Subject: Hand valve for 2 inch sanitary lines

We sell stainless fittings to dairies, drinks plants and drug makers, and they want a manual butterfly valve from us to stop and throttle flow. Please design one for 10,000 a year.

It is butt-welded into 2 inch sanitary tube to ASTM A270, 50.8 mm outside and 47.5 mm inside, and may take up 60 mm of line. Welding must not harm the seals, and fitters must be able to change worn soft parts later without cutting the line. Lines run close together: nothing may stand more than 120 mm from the pipe's centreline on the handle's side, and the handle must end within 180 mm of its turning axis. Pipework is lightly supported, so keep the valve under 1.8 kg.

Working pressure is 10 bar from either side, with a 15 bar body test. Lines carry milk, cream and syrup, are cleaned in place and are steamed at up to 130 °C. Wetted steel must be Ra 0.8 µm or finer, with no pockets that hold product. Fully open, at least 60% of the bore must be clear.

One wet, gloved hand must work it with no more than 200 N. It must stay put against flow and vibration when open, shut and in at least four settings between. Some bays can be reached from one side only, so the handle has to swing either way to shut. Held shut, the disc must stand within 1 degree of a true quarter turn, because operators judge the valve by its handle.

Our works cost has to stay under 45 euros. We are a mid-sized valve and fittings works with sawing, sheet work, machining, welding and polishing. Regular suppliers do castings, forgings, rubber and plastic mouldings, pressings, springs, coatings and standard hardware.

Regards,
Purchasing and product management

# The design

**What the line asks of the valve**

At 10 bar the shut disc carries π/4 × 49.5² × 1 MPa = 1.9 kN, shared by two stems. At the 15 bar test the tube-sized stub sees 1.5 × 47.5 / (2 × 1.65) = 22 MPa, against about 170 MPa yield for 316L, so the tube's own wall is enough.

The rubber sets the turning torque. I estimate 11 N m for a nominal seat and 19 N m for the tightest and hardest one. I rate the latch at 16 N m. The trigger is squeezed while the valve turns, so the seat's worst torque goes through the drive and not through the latch.

**Keeping rubber away from the weld**

| Choice | Alternative | Why it loses |
|---|---|---|
| Body split across the pipe, on the stem's axis | One-piece body | A 60 mm seat has to fold through a 47.5 mm bore, the disc needs loose stems, and the rubber can't come out easily for welding |
| Disc and stems in one piece | Disc pinned to a shaft | Joints in the product |
| Pawl in a notched plate | Friction clamp | 16 N m at 21.5 mm is 744 N; at friction 0.15 that needs 5 kN of clamping |
| Nylon handle over a steel insert | Nylon straight on the stem's square | At 19 N m, about 65 MPa at the flats' edges against 23 MPa on the insert, beside a stem that steam heats |

The two halves are the same piece. Each is 25.5 mm long, with a 103 mm flange 10.5 mm thick. The seat's groove is 12 mm deep, more than the flange, so a 74 mm step carries the body on to 14.5 mm. The stub stands 11 mm beyond it.

Four M8 screws close the joint. The test load over the 60 mm recess is 4.2 kN, or 1.06 kN per screw. The flanges meet metal to metal, which fixes the squeeze on the rubber.

**One ring of rubber for three leak paths**

The seat seals past the disc, between the halves and along the stems.

- **Disc.** It is 49.5 mm across in a 47.5 mm bore. Of the 1.0 mm a side, 0.1 closes the gap behind the seat and 0.9 squeezes its 6.15 mm wall by 15%. With a disc only 1 mm oversize, a bore moulded 0.4 mm large leaves 0.2 mm of squeeze. I accept the higher torque.
- **Joint.** The seat is 21.2 mm between faces and is closed to 20 mm. A lip on each end keys into the half.
- **Stems.** The 11.8 mm holes stretch over 12.9 mm stems, and the disc's ball-shaped hubs press 0.95 mm into hollow pads round the holes.

The seat is 70 Shore A silicone. EPDM stands steam and lye better, but it swells in milk fat.

**Leaving the bore open**

The hubs need about 19 mm of width to seal. A straight boss that wide would leave only about half of the bore clear. I taper the hubs into a blade 8 mm thick at the middle, which blocks about 510 of 1,772 mm², so 71% stays clear.

**Carrying the disc**

Each stem takes 962 N at 10 bar. From the ball's face to the bush's middle is 12.5 mm, so the 12.9 mm stem bends at 57 MPa. PTFE bushes keep stainless from rubbing on stainless and carry 962 / (12.9 × 12.8) = 5.8 MPa. The hubs are wider than the stem bores, so pressure can't throw a stem out.

**Holding the handle against the flow**

The notched plate sits on a flat on the flanges, and its two lugs straddle them. The 0.1 mm that they need to slide on would let the plate rock by 0.29 degrees, so an M4 screw in one lug presses the other flat on its flange. Turned to 2 N m, of which its locking patch takes about 0.5, it presses with 1.5 / (0.2 × 4) = 1.9 kN. At 10 mm from the lugs' edges that holds 19 N m, more than the latch's 16. Thirteen notches at 15 degrees cover 180 degrees: open in the middle, shut at both ends. A taller tooth beyond each end stops the lifted pawl.

The pawl is part of the trigger, which rocks on a pin 32 mm above the flat. An 8 degree squeeze lifts the pawl at least 1.3 mm clear of the teeth. The spring seats it on both 10 degree flanks, without play.

At 16 N m the pawl carries about 790 N. With friction of 0.15 the flank pushes it out with about 20 N, and the spring holds it in with 28 N × 26 / 27.6 = 26 N. At 0.14 the push is already 28 N, and wet steel can fall below that. Friction on the cheeks helps but isn't counted, so the flanks must be made steeper or the spring stronger. The tooth's root is 2.8 mm wide and 5 mm thick; with a 1.4 mm lever it bends at about 170 MPa, against about 205 MPa yield for cast 304. That margin is small, and the pawl's is smaller: where it stands out from the trigger's web, 790 N at 2.6 mm bends it at about 180 MPa, and the twist on top is still to be worked out.

**A handle long enough for a wet glove**

At 19 N m and 200 N the hand must sit at least 95 mm out. The grip runs from 74 to 148 mm, with its middle at 111 mm, and the handle ends at about 161 mm. With the valve open, the trigger's end hook leaves about 23 mm to the tube for fingers.

The nylon handle bears on a 17 mm hexagon, 17 mm long, at about 23 MPa for 19 N m. An M5 screw clamps the insert against the stem's shoulder, steel on steel.

**Pieces and processes at 10,000 a year**

The cost aim settles the body. Cut from bar, each half starts at 1.7 kg and ends at about 0.5 kg. A forging avoids much of that waste, and both halves share one set of dies.

| Piece | Material | Process | What it asks of the shape |
|---|---|---|---|
| Body half (2) | Stainless 316L | Drop forged, turned, milled, polished, passivated | One shape for both; recess concentric with bore |
| Disc | Stainless 316L | Forged with stems, turned, milled, tapped, polished, passivated | Smooth blends; stock on rim and journals |
| Seat | Silicone | Compression moulded | Side pins form the stem holes |
| Bush (2) | PTFE | Turned, parted off | Plain sleeve, chamfered |
| Notch plate | Stainless 304 | Investment cast, slot milled, bore drilled and reamed, one lug tapped, tumbled, passivated | Stock in the slot |
| Trigger | Stainless 304 | Investment cast, eye drilled, tumbled, passivated | Symmetrical about its middle plane |
| Drive insert | Stainless 304 | Hexagon bar, turned, broached, tumbled | Square right through |
| Handle | PA6-GF30 | Injection moulded over the insert | Open channel, draft along the stem |
| Spring | Stainless 304 | Coiled, closed ends | 20.5 mm free, 16 mm fitted |
| End plug | Silicone | Compression moulded | Low barb that strips off |
| Screw cover | TPE | Injection moulded | Low bead that strips off |

Bought in stainless: M8 × 30 screws and nuts, M4 × 8 and M5 × 12 screws with locking patches, a thick M5 washer and a 3 × 30 coiled spring pin.

**Putting it together**

1. Thread the seat over the long stem, stretch it over the short one and add the bushes.
2. Lay this group in one half, put on the other and tighten the screws crosswise. The nuts sit close to the step, so they are held and the screws are turned.
3. Push in the end plug, slide on the notch plate and tighten the M4 screw in its lug.
4. Fit spring, trigger and pin to the handle. Push it onto the square with the trigger squeezed, then add washer, screw and cover.

For welding, the halves come apart and the soft parts stay out.

**Against the brief**

The model doesn't yet have the changes needed before release: it still has the play at the square and the latch as sized above.

| Target | Verdict |
|---|---|
| 10,000 a year | Met by choice of process: forged, cast and moulded blanks |
| Tube 50.8 / 47.5 mm; 60 mm of line | Met: same sizes, 51 mm |
| 120 mm from centreline; 180 mm reach | Met: about 103 and 161 mm |
| Under 1.8 kg | Met: 1.56 kg |
| 10 bar either side, 15 bar test | Stub strength met, 22 of about 170 MPa; tightness to be tested |
| 130 °C, cleaning, products | To be tested; steam and lye will limit the silicone's life |
| Ra 0.8 µm, no pockets | Polished, with seat and tube bores the same size; finish and cleaning to be tested |
| 60% clear | Met: 71% |
| 200 N at the hand | 19 / 0.111 = about 171 N with the tightest seat; torque and grip in a wet glove to be tested |
| Stays put; four settings between | Five settings, met; holding not shown until the latch is changed, then to be tested in flow and vibration |
| Shuts either way | Met: a notch at 90 degrees on each side |
| Shut within 1 degree | **Missed at worst**: play adds up to about 0.7 degrees, but to 1.05 if the clamped square slips. The sealing band covers 4.5 degrees each way, so this costs accuracy before tightness. Before release, the play at the square (0.35) must be taken out; what has to be worked out is a square that wedges tight and still comes off for service. Errors in the cast notches and moulded cheeks come on top and must be checked against the last 0.3 |
| Weld and service | Met only where the line can be drawn apart by just over 23 mm, with the disc turned shut. The data sheet must say so, for plants to check their line before they weld; one that can't give this needs a union on each side of the valve, which takes up more than the 60 mm. This stays open until you tell us whether your customers' lines can give it |
| 45 euros | Not costed; served by the shared forging, cast latch parts, moulded handle and standard hardware, but to be worked out from suppliers' prices and work times |

The latch is the weak spot. If someone forces the handle past about 18 N m without squeezing, pawl and notch will mark, or sooner with the twist. A 200 N pull gives 22 N m, so both must be made thicker before release. The nylon cheeks beside the trigger are also near their limit there, by estimate, and need a test.

design.py (build123d, millimetres) builds the pieces and their assembly, and ends with product, the parts list, where each made piece names the folder of its shop programs. Its other words: bodies: what moves as one, the first standing still; joins: how the copies of a body hold; joints: a tree, each at 0 in the pose drawn; after: joints that move first; holds_by: the pair that keeps a setting, or hand, or load; stops: copies that meet at the end of a range; springs: their two ends; order: each copy with the way it comes from, and how far; show: about six seconds of the product at work; stands: false if it is held, hung or bolted down; mounted: what a wall, door or bench holds; part_of: the larger machine; yearly: how many are made in a year; spec: the ratings, loads, sizes and flows of such a product; turn: leaves its place by turning.

FILE: design.py
"""Sanitary butterfly valve, 2 inch, with weld ends and a trigger-latched handle."""

from functools import cache
from math import asin, cos, degrees, radians, sin, tan

from build123d import *


# Body half: heights run from the joint face
TUBE_OD, TUBE_ID = 50.8, 47.5  # mates with 2 inch sanitary tube, ASTM A270 / 3-A, wall 1.65
HALF_LENGTH = 25.5
FLANGE_D, FLANGE_H = 103, 10.5
STEP_D, STEP_H, STUB_FILLET = 74, 14.5, 3
EDGE = 0.4
BOLT_CIRCLE, BOLT_HOLE, BOLTS = 89, 8.5, 4
FLAT_X = 50  # seating of the notch plate, from the pipe's axis
RECESS_D, RECESS_H, LAND_EDGE = 60, 10, 0.3
KEY_W, KEY_H = 4, 12  # groove for the seat's lip
STEM_WAY_D, BUSH_SEAT_D, BUSH_SEAT_END = 14, 16, 42

# Seat, drawn as moulded: it fills 91% of its gland, and halves and stem together squeeze the rubber beside each hole by 24%
SEAT_OD, SEAT_H, SEAT_HOLE = 59.8, 10.6, 11.8  # under the recess's size, so that the joint can't nip it
LIP_ID, LIP_OD, LIP_H, SEAT_BACK = 52.4, 56, 11.5, 7  # behind the lip it slopes away, which leaves room to swell
PAD_BALL, PAD_D, PAD_FOOT = 47.6, 17.5, 20.5  # hollow pads on which the disc's hubs seal
SEAT_SHORE = 70  # hardness of the silicone, Shore A, within 5

# Disc, stems and bushes
DISC_D = 49.5  # 2 larger than the seat's bore as moulded: the shut rim squeezes its wall by 15%
BLADE_T, RIM_T = 8, 5.6  # the rim's round leads it into the rubber
STOCK, RIM_STOCK = 1, 0.7  # on the forging
HUB_TIP, HUB_CREST, HUB_END, HUB_ROUND = (9, 2), (21.5, 10), 26, 3  # cones that carry the stems (along, radius)
STEM_D, IDLE_END, STEM_CHAMFER, STEM_FILLET = 12.9, 43, 0.8, 1
DRIVE_D, LEAD_IN = 12, 1.5  # the square's corners are turned down to slip through the bush's hole, and a cone leads onto the journal
SQUARE, SQUARE_PLAY, SQUARE_CHAMFER = 10, 0.04, 0.5
THREAD_D, THREAD_DEPTH, TAP_DRILL, DRILL_DEPTH = 5, 13, 4.2, 17  # M5
BUSH_OD, BUSH_ID, BUSH_L, BUSH_CHAMFER = 15.95, 13, 12.8, 0.3

# Notch plate, handle and trigger: x runs along the stem from the body's flat, z from the stem's axis
PLATE_X, PLATE_T, PLATE_R = 1.5, 5, 21.5
PLATE_BORE, PLATE_FLOAT, SLOT_STOCK = 13, 0.2, 0.6
NOTCH_PITCH, NOTCH_ROOT, TOOTH_ROUND = 15, 19, 0.7
NOTCHES = 13
STOP_R, STOP_HEEL, PLAIN_ARC = 25.5, (24.5, -8.5), 74
LUG_R, LUG_W, LUG_L, LUG_TIP, LUG_PLAY = 18, 20, 9, 5, 0.1
PLATE_SCREW_D, PLATE_SCREW_L = 4, 8  # M4; from one lug it presses the other flat on its flange

INSERT_HEX, INSERT_L, INSERT_PILOT = 17, 20, 10.2
NOSE_D, NOSE_L, STEM_SHORT = 16.5, 3, 0.5  # the stem ends short of the insert, so that the screw clamps it

HANDLE_X, HANDLE_BACK = 7.5, 40
FORM_H, FORM_L = 55, 170  # extent of the handle's form before it is trimmed
HUB_R, HUB_ARC, WAIST, TIP_HALF = 21.5, 210, (14, 48), 10.5  # plan at the hub's face; the waist as (half width, z)
RIM_LINE = [(HANDLE_X, 15), (9.5, 27), (15, 42), (23.5, 67), (30, 89), (35.5, 119), (38.5, 142), (39.5, FORM_L)]
BACK_LINE = [(HANDLE_BACK, 10), (42.5, 42), (46.5, 79), (50.5, 115), (53, 146), (52.5, 156)]
HANDLE_DRAFT, BACK_FILLET, RIM_FILLET = 4, 5, 1
WALL, END_WALL = 3, 4.3
RIB_T, RIB_X, RIB_DRAFT = 2, 9.5, 0.6
BRACES = [(37, 95), (43, 125)]  # cross ribs in the channel
CHEEK_X, CHEEK_Z, CHEEK_TOP = 9, 24.5, (16, 33)
CHEEK_T, CHEEK_ROOT, CHEEK_PLAY, TIES_Z = 3, 1.5, 0.25, (8, 22.5)
STRUT_Z, STRUT_ANGLE = 19, 40  # a strut backs each cheek where the latch presses the trigger on it
BOSS_D, WELL_D = 24, 16
PRY_W, PRY_DEPTH, PRY_R = 5, 3, 13  # ramp that leads a blade under the cover's lip
PIVOT_X, PIVOT_Z, PIN_D = 32, 19, 3
PIN_L, PIN_WALL = 30, 0.35  # ISO 8751 coiled spring pin, 3.15 to 3.35 across when free

PAWL_X, PAWL_TOP, PAWL_NOSE, PAWL_FLANK = 2.3, 26, 2.3, 10
PAWL_CLEAR = 0.3  # over the notch's floor: the spring seats the pawl on both flanks, without play
WEB_T, WEB_X, EYE_R, EYE_D = 5, 7, 4, 3.4
THROAT = [(8.5, PAWL_TOP), (11.7, 29.5), (13.5, 37), (14.6, 51)]
GRIP_W, GRIP_EDGE, GRIP_COVE, GRIP_BLEND = 11, 1.5, 1.8, 16
GRIP = [(52, 14.5, 18, 23), (66, 11.5, 15.5, 21.3), (93, 5.5, 10.8, 15.6), (121, 2, 7, 11.7), (148, 0.5, 5.2, 10.7)]  # z, x of crest, shoulder and back
FINGERS = [(8.5, 74), (7.2, 86), (7.3, 94), (4.3, 104), (4.8, 113), (2.5, 121.5), (3.5, 131), (1.4, 140), (1.4, 149)]
HOOK_X, HOOK_T = -2, 3
SQUEEZE = 8  # degrees; lifts the pawl 1.3 clear of the teeth

SPRING_OD, SPRING_WIRE, SPRING_COILS, SPRING_FREE = 12, 1.4, 4.5, 20.5
SPRING_X, SPRING_Z, SPRING_L, PEG_D, PEG_L = 23, 45, 16, 8, 3

PLUG_D, PLUG_RIM, PLUG_H = 16, 1.3, 3.8
PLUG_SHANK, PLUG_BARB, CAP_WALL = 8, 0.45, 1.8
COVER_D, COVER_T, COVER_L, COVER_BEAD = 19, 1.5, 7, 0.3
WASHER_OD, WASHER_ID, WASHER_T = 15, 5.3, 2  # DIN 7349 M5

INSERT_X = PLATE_X + PLATE_T + PLATE_FLOAT
WELL_X = INSERT_X + INSERT_L
SQUARE_START, DRIVE_END = FLAT_X + INSERT_X, FLAT_X + WELL_X - STEM_SHORT
SLOT_W = 2 * FLANGE_H + LUG_PLAY
ON_FLOOR = (Align.CENTER, Align.CENTER, Align.MIN)


def make_body_half():
    bore, stub, step, rim, recess = TUBE_ID / 2, TUBE_OD / 2, STEP_D / 2, FLANGE_D / 2, RECESS_D / 2
    with BuildPart() as half:
        with BuildSketch(Plane.XZ) as section:
            Polygon((recess, 0), (rim, 0), (rim, FLANGE_H), (step, FLANGE_H), (step, STEP_H), (stub, STEP_H), (stub, HALF_LENGTH),
                    (bore, HALF_LENGTH), (bore, RECESS_H), (recess - KEY_W, RECESS_H), (recess - KEY_W, KEY_H), (recess, KEY_H), align=None)
            fillet([v for v in section.vertices() if (v.X, v.Y) == (stub, STEP_H)], STUB_FILLET)
            chamfer([v for v in section.vertices() if v.X == rim or (v.X, v.Y) in ((step, STEP_H), (recess, 0))], EDGE)
            chamfer([v for v in section.vertices() if v.Y == RECESS_H], LAND_EDGE)
        revolve(axis=Axis.Z)
        with PolarLocations(BOLT_CIRCLE / 2, BOLTS, 45):
            Hole(BOLT_HOLE / 2)
        # Stem way, with a ball-ended seat for each bush
        with BuildSketch() as way:
            SlotCenterToCenter(2 * BUSH_SEAT_END, BUSH_SEAT_D)
            Rectangle(FLANGE_D + 2, STEM_WAY_D)
            split(bisect_by=Plane.XZ)
        revolve(axis=Axis.X, mode=Mode.SUBTRACT)
        split(bisect_by=Plane.YZ.offset(FLAT_X), keep=Keep.BOTTOM)
    return half.part


def seat_pads():
    with BuildPart() as pads:
        with BuildSketch():
            with BuildLine():
                face = CenterArc((0, 0), PAD_BALL / 2, 0, degrees(asin(PAD_D / PAD_BALL)))
                Polyline(face @ 1, (TUBE_ID / 2 + 0.2, PAD_FOOT / 2), (DISC_D / 2, 0), face @ 0)
            make_face()
            mirror(about=Plane.YZ)
        revolve(axis=Axis.X)
    return pads.part


def seat_ring():
    bore, back = TUBE_ID / 2, SEAT_OD / 2
    with BuildPart() as ring:
        with BuildSketch(Plane.XZ) as section:
            Polygon((bore, 0), (back, 0), (back, SEAT_BACK), (LIP_OD / 2, LIP_H), (LIP_ID / 2, LIP_H), (LIP_ID / 2, SEAT_H), (bore, SEAT_H), align=None)
            fillet(section.vertices().group_by(Axis.Y)[-1], 0.6)
            mirror(about=Plane.XZ)
        revolve(axis=Axis.Z)
        add(seat_pads())
    return ring.part


def make_seat():
    with BuildPart() as seat:
        add(seat_ring())
        Cylinder(SEAT_HOLE / 2, 2 * SEAT_OD, rotation=(0, 90, 0), mode=Mode.SUBTRACT)
    return seat.part


def disc_forging():
    """The lens and its two hubs, with stock on the rim and the stems."""
    rim, stem = DISC_D / 2 + RIM_STOCK - RIM_T / 2 + 0.3, STEM_D / 2 + STOCK
    with BuildPart() as forging:
        with BuildSketch(Plane.YZ):
            with BuildLine():
                face = TangentArc((BLADE_T / 2, 0), (RIM_T / 2, rim), tangent=(0, 1))
                edge = ThreePointArc(face @ 1, (0, DISC_D / 2 + RIM_STOCK), (-RIM_T / 2, rim))
                back = TangentArc((-BLADE_T / 2, 0), edge @ 1, tangent=(0, 1))
                Line(back @ 0, face @ 0)
            make_face()
        revolve(axis=Axis.Y)
        with BuildSketch() as stems:
            for way, end in ((-1, IDLE_END + STOCK), (1, DRIVE_END + STOCK)):
                outline = [(HUB_TIP[0], 0), (end + 1, 0), (end, stem), (HUB_END, stem), HUB_CREST, HUB_TIP]
                Polygon(*[(way * x, r) for x, r in outline[::way]], align=None)
            fillet([v for v in stems.vertices() if abs(v.Y - stem) < 0.01], 1.5)
            fillet(stems.vertices().group_by(Axis.Y)[-1], HUB_ROUND)
        revolve(axis=Axis.X)
    return forging.part


def make_disc():
    with BuildPart() as disc:
        add(disc_forging())
        with BuildSketch() as turned:
            Polygon((-IDLE_END, 0), (DRIVE_END, 0), (DRIVE_END, DRIVE_D / 2), (SQUARE_START, DRIVE_D / 2), (SQUARE_START - LEAD_IN, STEM_D / 2),
                    (-IDLE_END, STEM_D / 2), align=None)
            chamfer(turned.vertices().group_by(Axis.X)[0].sort_by(Axis.Y)[-1], STEM_CHAMFER)
            Circle(DISC_D / 2)
            split(bisect_by=Plane.XZ, keep=Keep.BOTTOM)
            fillet(turned.vertices().filter_by_position(Axis.X, -DISC_D / 2, DISC_D / 2), STEM_FILLET)
        revolve(axis=Axis.X, mode=Mode.INTERSECT)
        with BuildSketch(Plane.YZ.offset(SQUARE_START)):
            Circle(STEM_D)
            Rectangle(SQUARE - SQUARE_PLAY, SQUARE - SQUARE_PLAY, mode=Mode.SUBTRACT)
        extrude(amount=DRIVE_END, mode=Mode.SUBTRACT)
        chamfer(disc.faces().sort_by(Axis.X)[-1].edges(), SQUARE_CHAMFER)
        with Locations(Plane.YZ.offset(DRIVE_END)):
            CounterBoreHole(TAP_DRILL / 2, THREAD_D / 2, THREAD_DEPTH, DRILL_DEPTH)
    return disc.part


def make_bush():
    with BuildPart() as bush:
        Cylinder(BUSH_OD / 2, BUSH_L, align=ON_FLOOR)
        chamfer(bush.edges().filter_by(GeomType.CIRCLE), BUSH_CHAMFER)
        Hole(BUSH_ID / 2)
    return bush.part


def pawl_section(deeper=0.0):
    """The pawl seen along the stem; run on deeper, a notch."""
    nose, flank = NOTCH_ROOT + PAWL_CLEAR, tan(radians(PAWL_FLANK))
    low, top = PAWL_NOSE / 2 - deeper * flank, PAWL_NOSE / 2 + (PAWL_TOP - nose) * flank
    with BuildSketch() as section:
        Polygon((-low, nose - deeper), (low, nose - deeper), (top, PAWL_TOP), (-top, PAWL_TOP), align=None)
        if not deeper:
            fillet(section.vertices(), 0.5)
    return section.sketch


def plate_casting():
    arc = (NOTCHES - 1) * NOTCH_PITCH
    with BuildPart() as plate:
        # Hub with two wedge-shaped lugs; the slot between them has stock
        with BuildSketch(Plane.YZ) as lugs:
            Circle(LUG_R)
            Rectangle(LUG_W, 2 * LUG_R + 2, mode=Mode.INTERSECT)
            Rectangle(2 * LUG_R, SLOT_W - 2 * SLOT_STOCK, mode=Mode.SUBTRACT)
            fillet(lugs.vertices(), 0.5)
        extrude(amount=-LUG_L)
        with BuildSketch(Plane.XZ):
            Polygon((-LUG_L, FLANGE_H + LUG_TIP), (0, LUG_R + 0.5), (-LUG_L, LUG_R + 0.5), align=None)
            mirror(about=Plane.XZ)
        extrude(amount=LUG_W, both=True, mode=Mode.SUBTRACT)
        with BuildSketch(Plane.YZ.offset(PLATE_X)):
            Circle(LUG_R)
        extrude(amount=-PLATE_X - SLOT_STOCK)
        with BuildSketch(Plane.YZ.offset(PLATE_X)) as outline:
            with BuildLine():  # a tall tooth beyond each last notch stops the lifted pawl
                toothed = CenterArc((0, 0), PLATE_R, 0, 180)
                plain = CenterArc((0, 0), PLATE_R, 270 - PLAIN_ARC / 2, PLAIN_ARC)
                stop = Polyline(toothed @ 0, (STOP_R, 0), STOP_HEEL, plain @ 1)
                mirror(stop, about=Plane.YZ)
            make_face()
            with PolarLocations(0, NOTCHES, -arc / 2, arc, endpoint=True):
                add(pawl_section(PAWL_CLEAR), mode=Mode.SUBTRACT)
            corners = [v for v in outline.vertices() if v.Y > -PLATE_R / 2]
            fillet([v for v in corners if Vector(v).length > PLATE_R - 0.1], TOOTH_ROUND)
            fillet([v for v in outline.vertices() if Vector(v).length < NOTCH_ROOT + 0.1], 0.5)
        extrude(amount=PLATE_T)
        fillet([e for e in plate.edges().filter_by_position(Axis.X, PLATE_X, PLATE_X).filter_by(GeomType.CIRCLE) if abs(e.radius - LUG_R) < 0.01], 0.6)
    return plate.part


def make_notch_plate():
    with BuildPart() as plate:
        add(plate_casting())
        with BuildSketch(Plane.YZ), Locations((0, -LUG_PLAY / 2)):  # all the play is on the screw's side
            Rectangle(2 * PLATE_R, SLOT_W)
        extrude(amount=-LUG_L, mode=Mode.SUBTRACT)
        with Locations((-LUG_L / 2, 0, -FLANGE_H)):
            Cylinder(PLATE_SCREW_D / 2, LUG_R, align=(Align.CENTER, Align.CENTER, Align.MAX), mode=Mode.SUBTRACT)
        Cylinder(PLATE_BORE / 2, 4 * PLATE_T, rotation=(0, 90, 0), mode=Mode.SUBTRACT)
    return plate.part


def insert_outside():
    """The hexagon keys the insert against turning in the handle, its two ends against sliding."""
    with BuildPart() as outside:
        with BuildSketch(Plane.YZ.offset(INSERT_X)):
            Circle(NOSE_D / 2)
        extrude(amount=NOSE_L)
        with BuildSketch(Plane.YZ.offset(INSERT_X + NOSE_L)):
            RegularPolygon(INSERT_HEX / 2, 6, major_radius=False)
        extrude(amount=INSERT_L - NOSE_L)
    return outside.part


def make_insert():
    with BuildPart() as insert:
        add(insert_outside())
        with BuildSketch(Plane.YZ.offset(INSERT_X)):
            Rectangle(SQUARE, SQUARE)
            Circle(INSERT_PILOT / 2)
        extrude(amount=INSERT_L, mode=Mode.SUBTRACT)
    return insert.part


def rim_line(shift=0.0):
    """The edge of the handle's open side."""
    with BuildLine() as rim:
        foot = Line((HANDLE_X + shift, -2 * HUB_R), (HANDLE_X + shift, RIM_LINE[0][1]))
        Spline([(x + shift, z) for x, z in RIM_LINE], tangents=(foot % 1, (0, 1)))
    return rim.line


@cache
def handle_form(inset=0.0):
    """The handle's outside, drawn on past its rim; with an inset, the room in it."""
    hub, waist, tip = HUB_R - inset, WAIST[0] - inset, TIP_HALF - inset
    last = BACK_LINE[-1][1] - inset * (END_WALL - WALL) / WALL
    with BuildPart() as form:
        sections = []
        for x in (0, FORM_H):
            less = (x - HANDLE_X) * tan(radians(HANDLE_DRAFT))
            with BuildSketch(Plane.YZ.offset(x), mode=Mode.PRIVATE) as plan:
                with BuildLine():
                    arm = Line((waist - less, WAIST[1]), (tip - less, FORM_L - 1))
                    nose = CenterArc((0, 0), hub - less, 270 - HUB_ARC / 2, HUB_ARC)
                    neck = Spline(nose @ 1, arm @ 0, tangents=(nose % 1, arm % 0))
                    mirror([arm, neck], about=Plane.YZ)
                    Line(arm @ 1, (less - tip, FORM_L - 1))
                make_face()
            sections.append(plan.sketch.face())
        loft(sections, ruled=True)
        with BuildSketch(Plane.XZ) as side:
            with BuildLine():
                back = Spline([(x - inset, min(z, last)) for x, z in BACK_LINE], tangents=((0, 1), (-0.1, 1)))
                corner = JernArc(back @ 1, back % 1, BACK_FILLET + 0.5 - inset, 82)
                end = PolarLine(corner @ 1, HANDLE_BACK + 5, direction=corner % 1)
                Polyline(end @ 1, ((end @ 1).X, -2 * HUB_R), (HANDLE_BACK - inset, -2 * HUB_R), back @ 0)
            make_face()
        extrude(amount=2 * HUB_R, both=True, mode=Mode.INTERSECT)
        front = form.faces().sort_by(Axis.X)[0]
        fillet([e for e in form.edges() if e not in front.edges() and is_corner(form.part, e)], BACK_FILLET - inset)
    return form.part


def is_corner(solid, edge):
    normals = [f.normal_at(edge @ 0.5) for f in solid.faces() if edge in f.edges()]
    return len(normals) == 2 and normals[0].get_angle(normals[1]) > 20


@cache
def handle_outside():
    with BuildPart() as outside:
        add(handle_form())
        with BuildSketch(Plane.XZ):
            with BuildLine():
                add(rim_line())
                Polyline(RIM_LINE[-1], (-5, RIM_LINE[-1][1]), (-5, -2 * HUB_R), (HANDLE_X, -2 * HUB_R))
            make_face()
        extrude(amount=2 * HUB_R, both=True, mode=Mode.SUBTRACT)
        fillet([e for e in outside.edges() if is_corner(outside.part, e)], RIM_FILLET)
    return outside.part


def squeezed(x, z):
    """Where a point of the trigger stands when it is pulled right in."""
    dx, dz, a = x - PIVOT_X, z - PIVOT_Z, radians(SQUEEZE)
    return PIVOT_X + dx * cos(a) + dz * sin(a), PIVOT_Z - dx * sin(a) + dz * cos(a)


def web_half(x):
    """The trigger's web thins toward its eye, to follow the draft of the cheeks."""
    return WEB_T / 2 - (x - WEB_X) * tan(radians(RIB_DRAFT))


@cache
def handle_ribs():
    """All that stands on the channel's floor."""
    stop_x, stop_z = squeezed(GRIP[1][3], GRIP[1][0])
    cheek_y, seat_x = web_half(CHEEK_X) + (CHEEK_PLAY + CHEEK_T) / 2, SPRING_X + SPRING_L
    cheek_foot = BOSS_D / 2 - RIB_T
    ribs = [  # x of the top, y and z of the middle, width, height
        (RIB_X, 0, 0, 2 * HUB_R, RIB_T), (RIB_X, 0, -HUB_R / 2, RIB_T, HUB_R),  # spokes of the hub
        *[(CHEEK_X, s * cheek_y, (CHEEK_TOP[1] + cheek_foot) / 2, CHEEK_T, CHEEK_TOP[1] - cheek_foot) for s in (-1, 1)],  # cheeks that guide the trigger
        *[(RIB_X + 0.5, s * (cheek_y + HUB_R / 2), z, HUB_R, RIB_T) for s in (-1, 1) for z in TIES_Z],  # ties from boss and cheeks to the walls
        (seat_x, 0, SPRING_Z, SPRING_OD + 1, RIB_T), (seat_x, 0, SPRING_Z, RIB_T, SPRING_OD + 1),  # spring seat
        (seat_x - PEG_L, 0, SPRING_Z, PEG_D, RIB_T - 0.5), (seat_x - PEG_L, 0, SPRING_Z, RIB_T - 0.5, PEG_D),  # spring peg
        (stop_x, 0, stop_z + RIB_T / 2, 2 * HUB_R, RIB_T),  # stop of the squeeze
        *[(x, 0, z, 2 * HUB_R, RIB_T) for x, z in BRACES]]
    with BuildPart() as inside:
        for x, y, z, width, height in ribs:
            with BuildSketch(Plane.YZ.offset(x)):
                with Locations((y, z)):
                    Rectangle(width, height)
            extrude(amount=FORM_H - x, taper=-RIB_DRAFT)
        with BuildSketch(Plane.YZ.offset(RIB_X + 0.5)):  # struts from the cheeks down to the lower ties
            with Locations(Location((cheek_y, STRUT_Z), -STRUT_ANGLE), Location((-cheek_y, STRUT_Z), 180 + STRUT_ANGLE)):
                Rectangle(HUB_R, RIB_T, align=(Align.MIN, Align.CENTER))
        extrude(amount=HANDLE_BACK - RIB_X, taper=-RIB_DRAFT)
        with BuildSketch(Plane.XZ):  # the cheeks rise behind the trigger's throat
            Polygon((CHEEK_X, CHEEK_Z), (CHEEK_TOP[0] + 0.5, CHEEK_TOP[1] + 1), (CHEEK_X, CHEEK_TOP[1] + 1), align=None)
        extrude(amount=HUB_R, both=True, mode=Mode.SUBTRACT)
        with BuildSketch(Plane.YZ.offset(HANDLE_X)):
            Circle(BOSS_D / 2)
        extrude(amount=HANDLE_BACK - HANDLE_X, taper=-RIB_DRAFT)
        slot = inside.edges().filter_by_position(Axis.Y, -WEB_T / 2, WEB_T / 2).filter_by_position(Axis.Z, cheek_foot, BOSS_D / 2 + 1)
        fillet(slot.sort_by(SortBy.LENGTH)[-2:], CHEEK_ROOT)  # where the cheeks stand on the boss
        add(handle_form(WALL / 2), mode=Mode.INTERSECT)
    return inside.part

def handle_well():
    """Room for the washer, the screw's head and the cover, with a ramp to prise that out."""
    with BuildPart() as well:
        with BuildSketch(Plane.YZ.offset(WELL_X)):
            Circle(WELL_D / 2)
        extrude(amount=HANDLE_BACK - WELL_X, taper=-RIB_DRAFT)
        with BuildSketch(Plane.YZ.offset(HANDLE_BACK - COVER_T)):
            Circle(COVER_D / 2 + 0.2)
        extrude(amount=COVER_T, taper=-HANDLE_DRAFT)
        with BuildSketch(Plane.XZ):
            Polygon((HANDLE_BACK, 0), (HANDLE_BACK - PRY_DEPTH, 0), (HANDLE_BACK - PRY_DEPTH, -WELL_D / 2), (HANDLE_BACK, -PRY_R), align=None)
        extrude(amount=PRY_W / 2, both=True)
    return well.part


def make_handle():
    with BuildPart() as handle:
        add(handle_outside())
        add(handle_form(WALL), mode=Mode.SUBTRACT)
        add(handle_ribs())
        add([insert_outside(), handle_well()], mode=Mode.SUBTRACT)
        with Locations((PIVOT_X, 0, PIVOT_Z)):
            Cylinder(PIN_D / 2, 2 * HUB_R, rotation=(90, 0, 0), mode=Mode.SUBTRACT)
    return handle.part

def grip_section(z, crest, shoulder, back, half=GRIP_W / 2):
    """A crowned plate for the fingers, with a rib behind it."""
    edge, rib = shoulder - GRIP_EDGE, half * WEB_T / GRIP_W
    with BuildSketch(Plane.XY.offset(z), mode=Mode.PRIVATE) as section:
        with BuildLine():
            ThreePointArc((edge, half), (crest, 0), (edge, -half))
            side = Polyline((edge, half), (shoulder, half), (shoulder + GRIP_COVE, rib), (back, rib))
            mirror(side, about=Plane.XZ)
            Line((back, rib), (back, -rib))
        make_face()
        fillet(section.vertices().filter_by_position(Axis.X, shoulder + 0.1, back + 0.1), 0.6 * rib)
    return section.sketch.face()


def trigger_hook():
    """The lip at the grip's end, which keeps the hand from slipping off."""
    top, root = GRIP[-1][0] - 0.4, GRIP[-1][2]
    with BuildPart() as hook:
        with BuildSketch(Plane.XZ):
            Polygon((HOOK_X, top), (HOOK_X, top - HOOK_T), (root, top - 2.5 * HOOK_T), (root, top), align=None)
        extrude(amount=GRIP_W / 2 - 0.5, both=True)
        fillet(hook.edges(), 1.2)
    return hook.part


def trigger_web():
    """From the grip down to the eye."""
    with BuildPart() as web:
        with BuildSketch(Plane.XZ):
            with BuildLine():
                throat = Spline(THROAT, tangents=((1, 0), (0.1, 1)))
                eye = CenterArc((PIVOT_X, PIVOT_Z), EYE_R, -90, 125)
                Polyline(throat @ 1, (SPRING_X - 1, SPRING_Z), (SPRING_X - 1, SPRING_Z - SPRING_OD / 2 - 1), eye @ 1)
                Polyline(eye @ 0, (WEB_X + 1, PIVOT_Z - EYE_R), (WEB_X, PIVOT_Z - 1), (WEB_X, PAWL_TOP), throat @ 0)
            make_face()
        extrude(amount=WEB_T, both=True)
        with BuildSketch():
            Polygon((0, -web_half(0)), (HANDLE_BACK, -web_half(HANDLE_BACK)), (HANDLE_BACK, web_half(HANDLE_BACK)), (0, web_half(0)), align=None)
        extrude(amount=FORM_L, mode=Mode.INTERSECT)
    return web.part


def trigger_casting():
    with BuildPart() as trigger:
        # Grip, tapering into the web, with hollows for the fingers
        loft([grip_section(*row) for row in GRIP])
        fillet(trigger.faces().sort_by(Axis.Z)[-1].edges(), 0.6)
        loft([grip_section(*GRIP[0]), grip_section(GRIP[0][0] - GRIP_BLEND, THROAT[2][0] + 0.5, THROAT[2][0] + 2.5, SPRING_X - 2, WEB_T / 2 - 0.3)])
        with BuildSketch(Plane.XZ):
            with BuildLine():
                waves = Spline(FINGERS)
                Polyline(waves @ 1, (HOOK_X, FINGERS[-1][1]), (HOOK_X, FINGERS[0][1]), waves @ 0)
            make_face()
        extrude(amount=GRIP_W, both=True, mode=Mode.SUBTRACT)
        add([trigger_hook(), trigger_web()])
        with BuildSketch(Plane.YZ.offset(PAWL_X)):
            add(pawl_section())
        extrude(amount=WEB_X - PAWL_X)
        # Seat and peg for the spring
        with Locations(Plane.YZ.offset(SPRING_X)), Locations((0, SPRING_Z)):
            Cylinder(SPRING_OD / 2, PEG_L, align=(Align.CENTER, Align.CENTER, Align.MAX))
            Cone(PEG_D / 2, PEG_D / 2 - 1, PEG_L, align=ON_FLOOR)
        fillet(trigger.edges(Select.LAST).filter_by(GeomType.CIRCLE).sort_by(SortBy.RADIUS)[1], 0.6)
    return trigger.part


def make_trigger():
    with BuildPart() as trigger:
        add(trigger_casting())
        with Locations((PIVOT_X, 0, PIVOT_Z)):
            Cylinder(EYE_D / 2, GRIP_W, rotation=(90, 0, 0), mode=Mode.SUBTRACT)
    return trigger.part


def beaded_skirt(d, length, bead):
    """Section of a hollow shank that hangs from z = 0 in a bore of d, with a round bead near its end."""
    with BuildSketch() as skirt:
        Polygon((d / 2 - CAP_WALL, 0), (d / 2 - CAP_WALL + 0.2, -length), (d / 2 - 0.2, -length), (d / 2, 0), align=None)
        with Locations((d / 2 + bead - 0.8, 1.2 - length)):
            Circle(0.8)
    return skirt.sketch


def make_plug():
    with BuildPart() as plug:
        with BuildSketch(Plane.XZ):
            with BuildLine():
                dome = TangentArc((0, PLUG_H), (PLUG_D / 2, PLUG_RIM), tangent=(1, 0))
                Polyline(dome @ 1, (PLUG_D / 2, 0), (STEM_WAY_D / 2 - CAP_WALL, 0), (0, PLUG_H - CAP_WALL), dome @ 0)
            make_face()
            add(beaded_skirt(STEM_WAY_D, PLUG_SHANK, PLUG_BARB))  # snaps in behind the bush seat's shoulder
        revolve(axis=Axis.Z)
    return plug.part


def make_cover():
    with BuildPart() as cover:
        with BuildSketch(Plane.XZ):
            add(beaded_skirt(WELL_D, COVER_L, COVER_BEAD))
            Rectangle(COVER_D / 2, COVER_T, align=(Align.MIN, Align.MAX))
        revolve(axis=Axis.Z)
    return cover.part


def ring(outside, inside, length):
    with BuildPart() as tube:
        Cylinder(outside / 2, length, align=ON_FLOOR)
        Hole(inside / 2)
    return tube.part


def make_spring():
    return ring(SPRING_OD, SPRING_OD - 2 * SPRING_WIRE, SPRING_L)


def make_washer():
    return ring(WASHER_OD, WASHER_ID, WASHER_T)


def make_pin():  # drawn closed to its hole, and its coil as one wall
    return ring(PIN_D, PIN_D - 2 * PIN_WALL, PIN_L)


def make_screw(d, length, head, key):
    """ISO 4762 socket cap screw."""
    with BuildPart() as screw:
        Cylinder(head / 2, d, align=ON_FLOOR)
        fillet(screw.edges().sort_by(Axis.Z)[-1], d / 10)
        Cylinder(d / 2, length, align=(Align.CENTER, Align.CENTER, Align.MAX))
        chamfer(screw.edges().sort_by(Axis.Z)[0], 0.6)
        with BuildSketch(Plane.XY.offset(d)):
            RegularPolygon(key / 2, 6, major_radius=False)
        extrude(amount=-0.55 * d, mode=Mode.SUBTRACT)
    return screw.part


def make_nut(d=8, flats=13, height=6.8):
    """ISO 4032 nut."""
    with BuildPart() as nut:
        Cylinder(flats / 2 + 1.1, height, align=ON_FLOOR)
        chamfer(nut.edges().filter_by(GeomType.CIRCLE), 1.1)
        with BuildSketch():
            RegularPolygon(flats / 2, 6, major_radius=False)
            Circle(d / 2, mode=Mode.SUBTRACT)
        extrude(amount=height, mode=Mode.INTERSECT)
    return nut.part


if __name__ == "__main__":
    centre = Pos(0, 0, HALF_LENGTH)
    drive = centre * Pos(FLAT_X, 0, 0)
    outward, inward = Rot(0, 90, 0), Rot(0, -90, 0)
    bolts = [centre * Pos(p.position) for p in PolarLocations(BOLT_CIRCLE / 2, BOLTS, 45)]
    half, bush, screw, nut = make_body_half(), make_bush(), make_screw(8, 30, 13, 6), make_nut()
    assembly = Compound(children=[
        centre * Rot(180, 0, 0) * half,  # Body half-1
        centre * half,  # Body half-2
        centre * make_seat(),  # Seat-1
        centre * make_disc(),  # Disc-1
        *[centre * way * Pos(0, 0, RECESS_D / 2) * bush for way in (outward, inward)],  # Bush
        *[place * Pos(0, 0, FLANGE_H) * screw for place in bolts],  # Body screw
        *[place * Pos(0, 0, -FLANGE_H) * Rot(180, 0, 0) * nut for place in bolts],  # Nut
        centre * inward * Pos(0, 0, FLANGE_D / 2) * make_plug(),  # End plug-1
        drive * make_notch_plate(),  # Notch plate-1
        drive * Pos(-LUG_L / 2, 0, -FLANGE_H - PLATE_SCREW_L) * Rot(180, 0, 0) * make_screw(PLATE_SCREW_D, PLATE_SCREW_L, 7, 3),  # Plate screw-1
        drive * make_insert(),  # Drive insert-1
        drive * make_handle(),  # Handle-1
        drive * make_trigger(),  # Trigger-1
        drive * Pos(PIVOT_X, PIN_L / 2, PIVOT_Z) * Rot(90, 0, 0) * make_pin(),  # Pivot pin-1
        drive * Pos(SPRING_X, 0, SPRING_Z) * outward * make_spring(),  # Spring-1
        drive * Pos(WELL_X, 0, 0) * outward * make_washer(),  # Washer-1
        drive * Pos(WELL_X + WASHER_T, 0, 0) * outward * make_screw(THREAD_D, 12, 8.5, 4),  # Handle screw-1
        drive * Pos(HANDLE_BACK, 0, 0) * outward * make_cover(),  # Screw cover-1
    ])


def on_drive(x, z):
    return [FLAT_X + x, 0, HALF_LENGTH + z]


SWING = 91.5  # open at 0, shut a quarter turn either way; the lifted pawl has 1.5 more to the stop
X, UP, DOWN = [1, 0, 0], [0, 0, 1], [0, 0, -1]
product = {
    "name": "Sanitary butterfly valve, 2 inch, weld ends",
    "yearly": 10000,
    "pieces": {
        "Body half": {"folder": "body_half", "material": "stainless steel 316", "finish": "polished stainless steel"},
        "Disc": {"folder": "disc", "material": "stainless steel 316", "finish": "polished stainless steel",
                 "threads": [{"male": False, "d": THREAD_D, "pitch": 0.8, "from": [DRIVE_END, 0, 0], "to": [DRIVE_END - THREAD_DEPTH, 0, 0]}]},
        "Seat": {"folder": "seat", "material": "silicone", "finish": "#7a1f14 rubber"},
        "Bush": {"folder": "bush", "material": "PTFE", "finish": "white plastic"},
        "Notch plate": {"folder": "notch_plate", "material": "stainless steel 304", "finish": "stainless steel",
                        "threads": [{"male": False, "d": PLATE_SCREW_D, "pitch": 0.7, "from": [-LUG_L / 2, 0, 1.5 - LUG_R], "to": [-LUG_L / 2, 0, -FLANGE_H - LUG_PLAY]}]},
        "Trigger": {"folder": "trigger", "material": "stainless steel 304", "finish": "stainless steel"},
        "Drive insert": {"folder": "drive_insert", "material": "stainless steel 304", "finish": "stainless steel"},
        "Handle": {"folder": "handle", "material": "PA6-GF30", "finish": "#1f58ac plastic"},
        "Spring": {"folder": "spring", "material": "stainless steel 304", "finish": "stainless steel"},
        "End plug": {"folder": "end_plug", "material": "silicone", "finish": "#2577c0 rubber"},
        "Screw cover": {"folder": "screw_cover", "material": "TPE", "finish": "#1f58ac plastic"},
        "Body screw": {"bought": "ISO4762 M8x30", "material": "stainless steel 304", "finish": "stainless steel"},
        "Nut": {"bought": "ISO4032 M8", "material": "stainless steel 304", "finish": "stainless steel"},
        "Plate screw": {"bought": "ISO4762 M4x8", "material": "stainless steel 304", "finish": "stainless steel"},  # with a locking patch too
        "Handle screw": {"bought": "ISO4762 M5x12", "material": "stainless steel 304", "finish": "stainless steel"},  # bought with a locking patch on its thread
        "Washer": {"bought": "thick washer DIN 7349 M5, A2", "material": "stainless steel 304", "finish": "stainless steel", "grams": 2.4},
        "Pivot pin": {"bought": "coiled spring pin ISO 8751 3 x 30, A2", "material": "stainless steel 304", "finish": "stainless steel", "grams": 0.7},
    },
    "bodies": {
        "body": ["Body half-1", "Body half-2"],
        "rotor": ["Disc-1", "Drive insert-1", "Handle-1", "Pivot pin-1", "Spring-1", "Washer-1", "Handle screw-1", "Screw cover-1"],
        "trigger": ["Trigger-1"],
    },
    "joins": [
        ["Handle-1", "Drive insert-1", "overmould"],
        ["Pivot pin-1", "Handle-1", "press"],
        ["Screw cover-1", "Handle-1", "press"],
        *[["End plug-1", half, "snap"] for half in ("Body half-1", "Body half-2")],  # one barb in the bore that both halves form
    ],
    "joints": [
        {"name": "turn", "type": "hinge", "on": "body", "moves": "rotor", "at": on_drive(0, 0), "axis": X, "range": [-SWING, SWING],
         "after": {"squeeze": SQUEEZE}, "holds_by": ["Trigger-1", "Notch plate-1"]},
        {"name": "squeeze", "type": "hinge", "on": "rotor", "moves": "trigger", "at": on_drive(PIVOT_X, PIVOT_Z), "axis": [0, 1, 0], "range": [0, SQUEEZE]},
    ],
    "stops": [
        *[{"joint": "turn", "at": end, "between": ["Trigger-1", "Notch plate-1"]} for end in (-SWING, SWING)],
        {"joint": "squeeze", "at": 0, "between": ["Trigger-1", "Notch plate-1"]},
        {"joint": "squeeze", "at": SQUEEZE, "between": ["Trigger-1", "Handle-1"]},
    ],
    "springs": [{"copy": "Spring-1", "from": ["trigger", on_drive(SPRING_X, SPRING_Z)], "to": ["rotor", on_drive(SPRING_X + SPRING_L, SPRING_Z)]}],
    "order": [
        {"group": "core", "steps": [
            {"put": ["Disc-1"]},
            {"put": ["Seat-1"], "from": X, "travel": 110},  # threaded on the long stem, then pulled oval over the short one
            {"put": ["Bush-1"], "from": X, "travel": 50},
            {"put": ["Bush-2"], "from": [-1, 0, 0], "travel": 20}]},
        {"group": "lever", "steps": [
            {"put": ["Drive insert-1"]},
            {"put": ["Handle-1"], "from": X, "travel": 25},  # moulded round it
            {"put": ["Spring-1"], "from": [-1, 0, 0], "travel": 40},
            {"put": ["Trigger-1"], "from": [-1, 0, 0], "travel": 40},
            {"put": ["Pivot pin-1"], "from": [0, -1, 0], "travel": 40}]},
        {"put": ["Body half-1"]},
        {"put": ["@core"], "from": UP, "travel": 55},
        {"put": ["Body half-2"], "from": UP, "travel": 30},
        {"put": [f"Body screw-{k + 1}" for k in range(BOLTS)], "from": UP, "travel": 40},
        {"put": [f"Nut-{k + 1}" for k in range(BOLTS)], "from": DOWN, "travel": 20},  # the nuts are held beside the step and the screws turned into them
        {"put": ["End plug-1"], "from": [-1, 0, 0], "travel": 15},
        {"put": ["Notch plate-1"], "from": X, "travel": 40},
        {"put": ["Plate screw-1"], "from": DOWN, "travel": 20},
        {"put": ["@lever"], "from": X, "travel": 35},  # goes on with the trigger squeezed
        {"put": ["Washer-1"], "from": X, "travel": 20},
        {"put": ["Handle screw-1"], "from": X, "travel": 30},
        {"put": ["Screw cover-1"], "from": X, "travel": 20},
    ],
    "show": [
        {"move": {"squeeze": SQUEEZE}, "seconds": 0.6},
        {"move": {"turn": 90}, "seconds": 1.6},
        {"move": {"squeeze": 0}, "seconds": 0.7},
        {"move": {"squeeze": SQUEEZE}, "seconds": 0.7},
        {"move": {"turn": 0}, "seconds": 1.6},
        {"move": {"squeeze": 0}, "seconds": 0.6},
    ],
    "stands": False,
    "mounted": ["Body half-1", "Body half-2"],
    "part_of": "sanitary pipe line",
    "spec": {
        "grams": 1560,
        "work": [{"drive": "turn", "by": "arm", "out": "turn", "travel": 90, "newtons": 16000}],
        "loads": [{"joint": "turn", "newton_metres": 16}, {"in": "Body half-1", "bar": 10}, {"in": "Body half-2", "bar": 10}],
        "flows": [{"of": "water", "bar": 10, "in": [0, 12, 2], "out": [0, 12, 2 * HALF_LENGTH - 2], "open": {"turn": 0}, "shut": {"turn": 90}, "bore": 18}],
    },
}
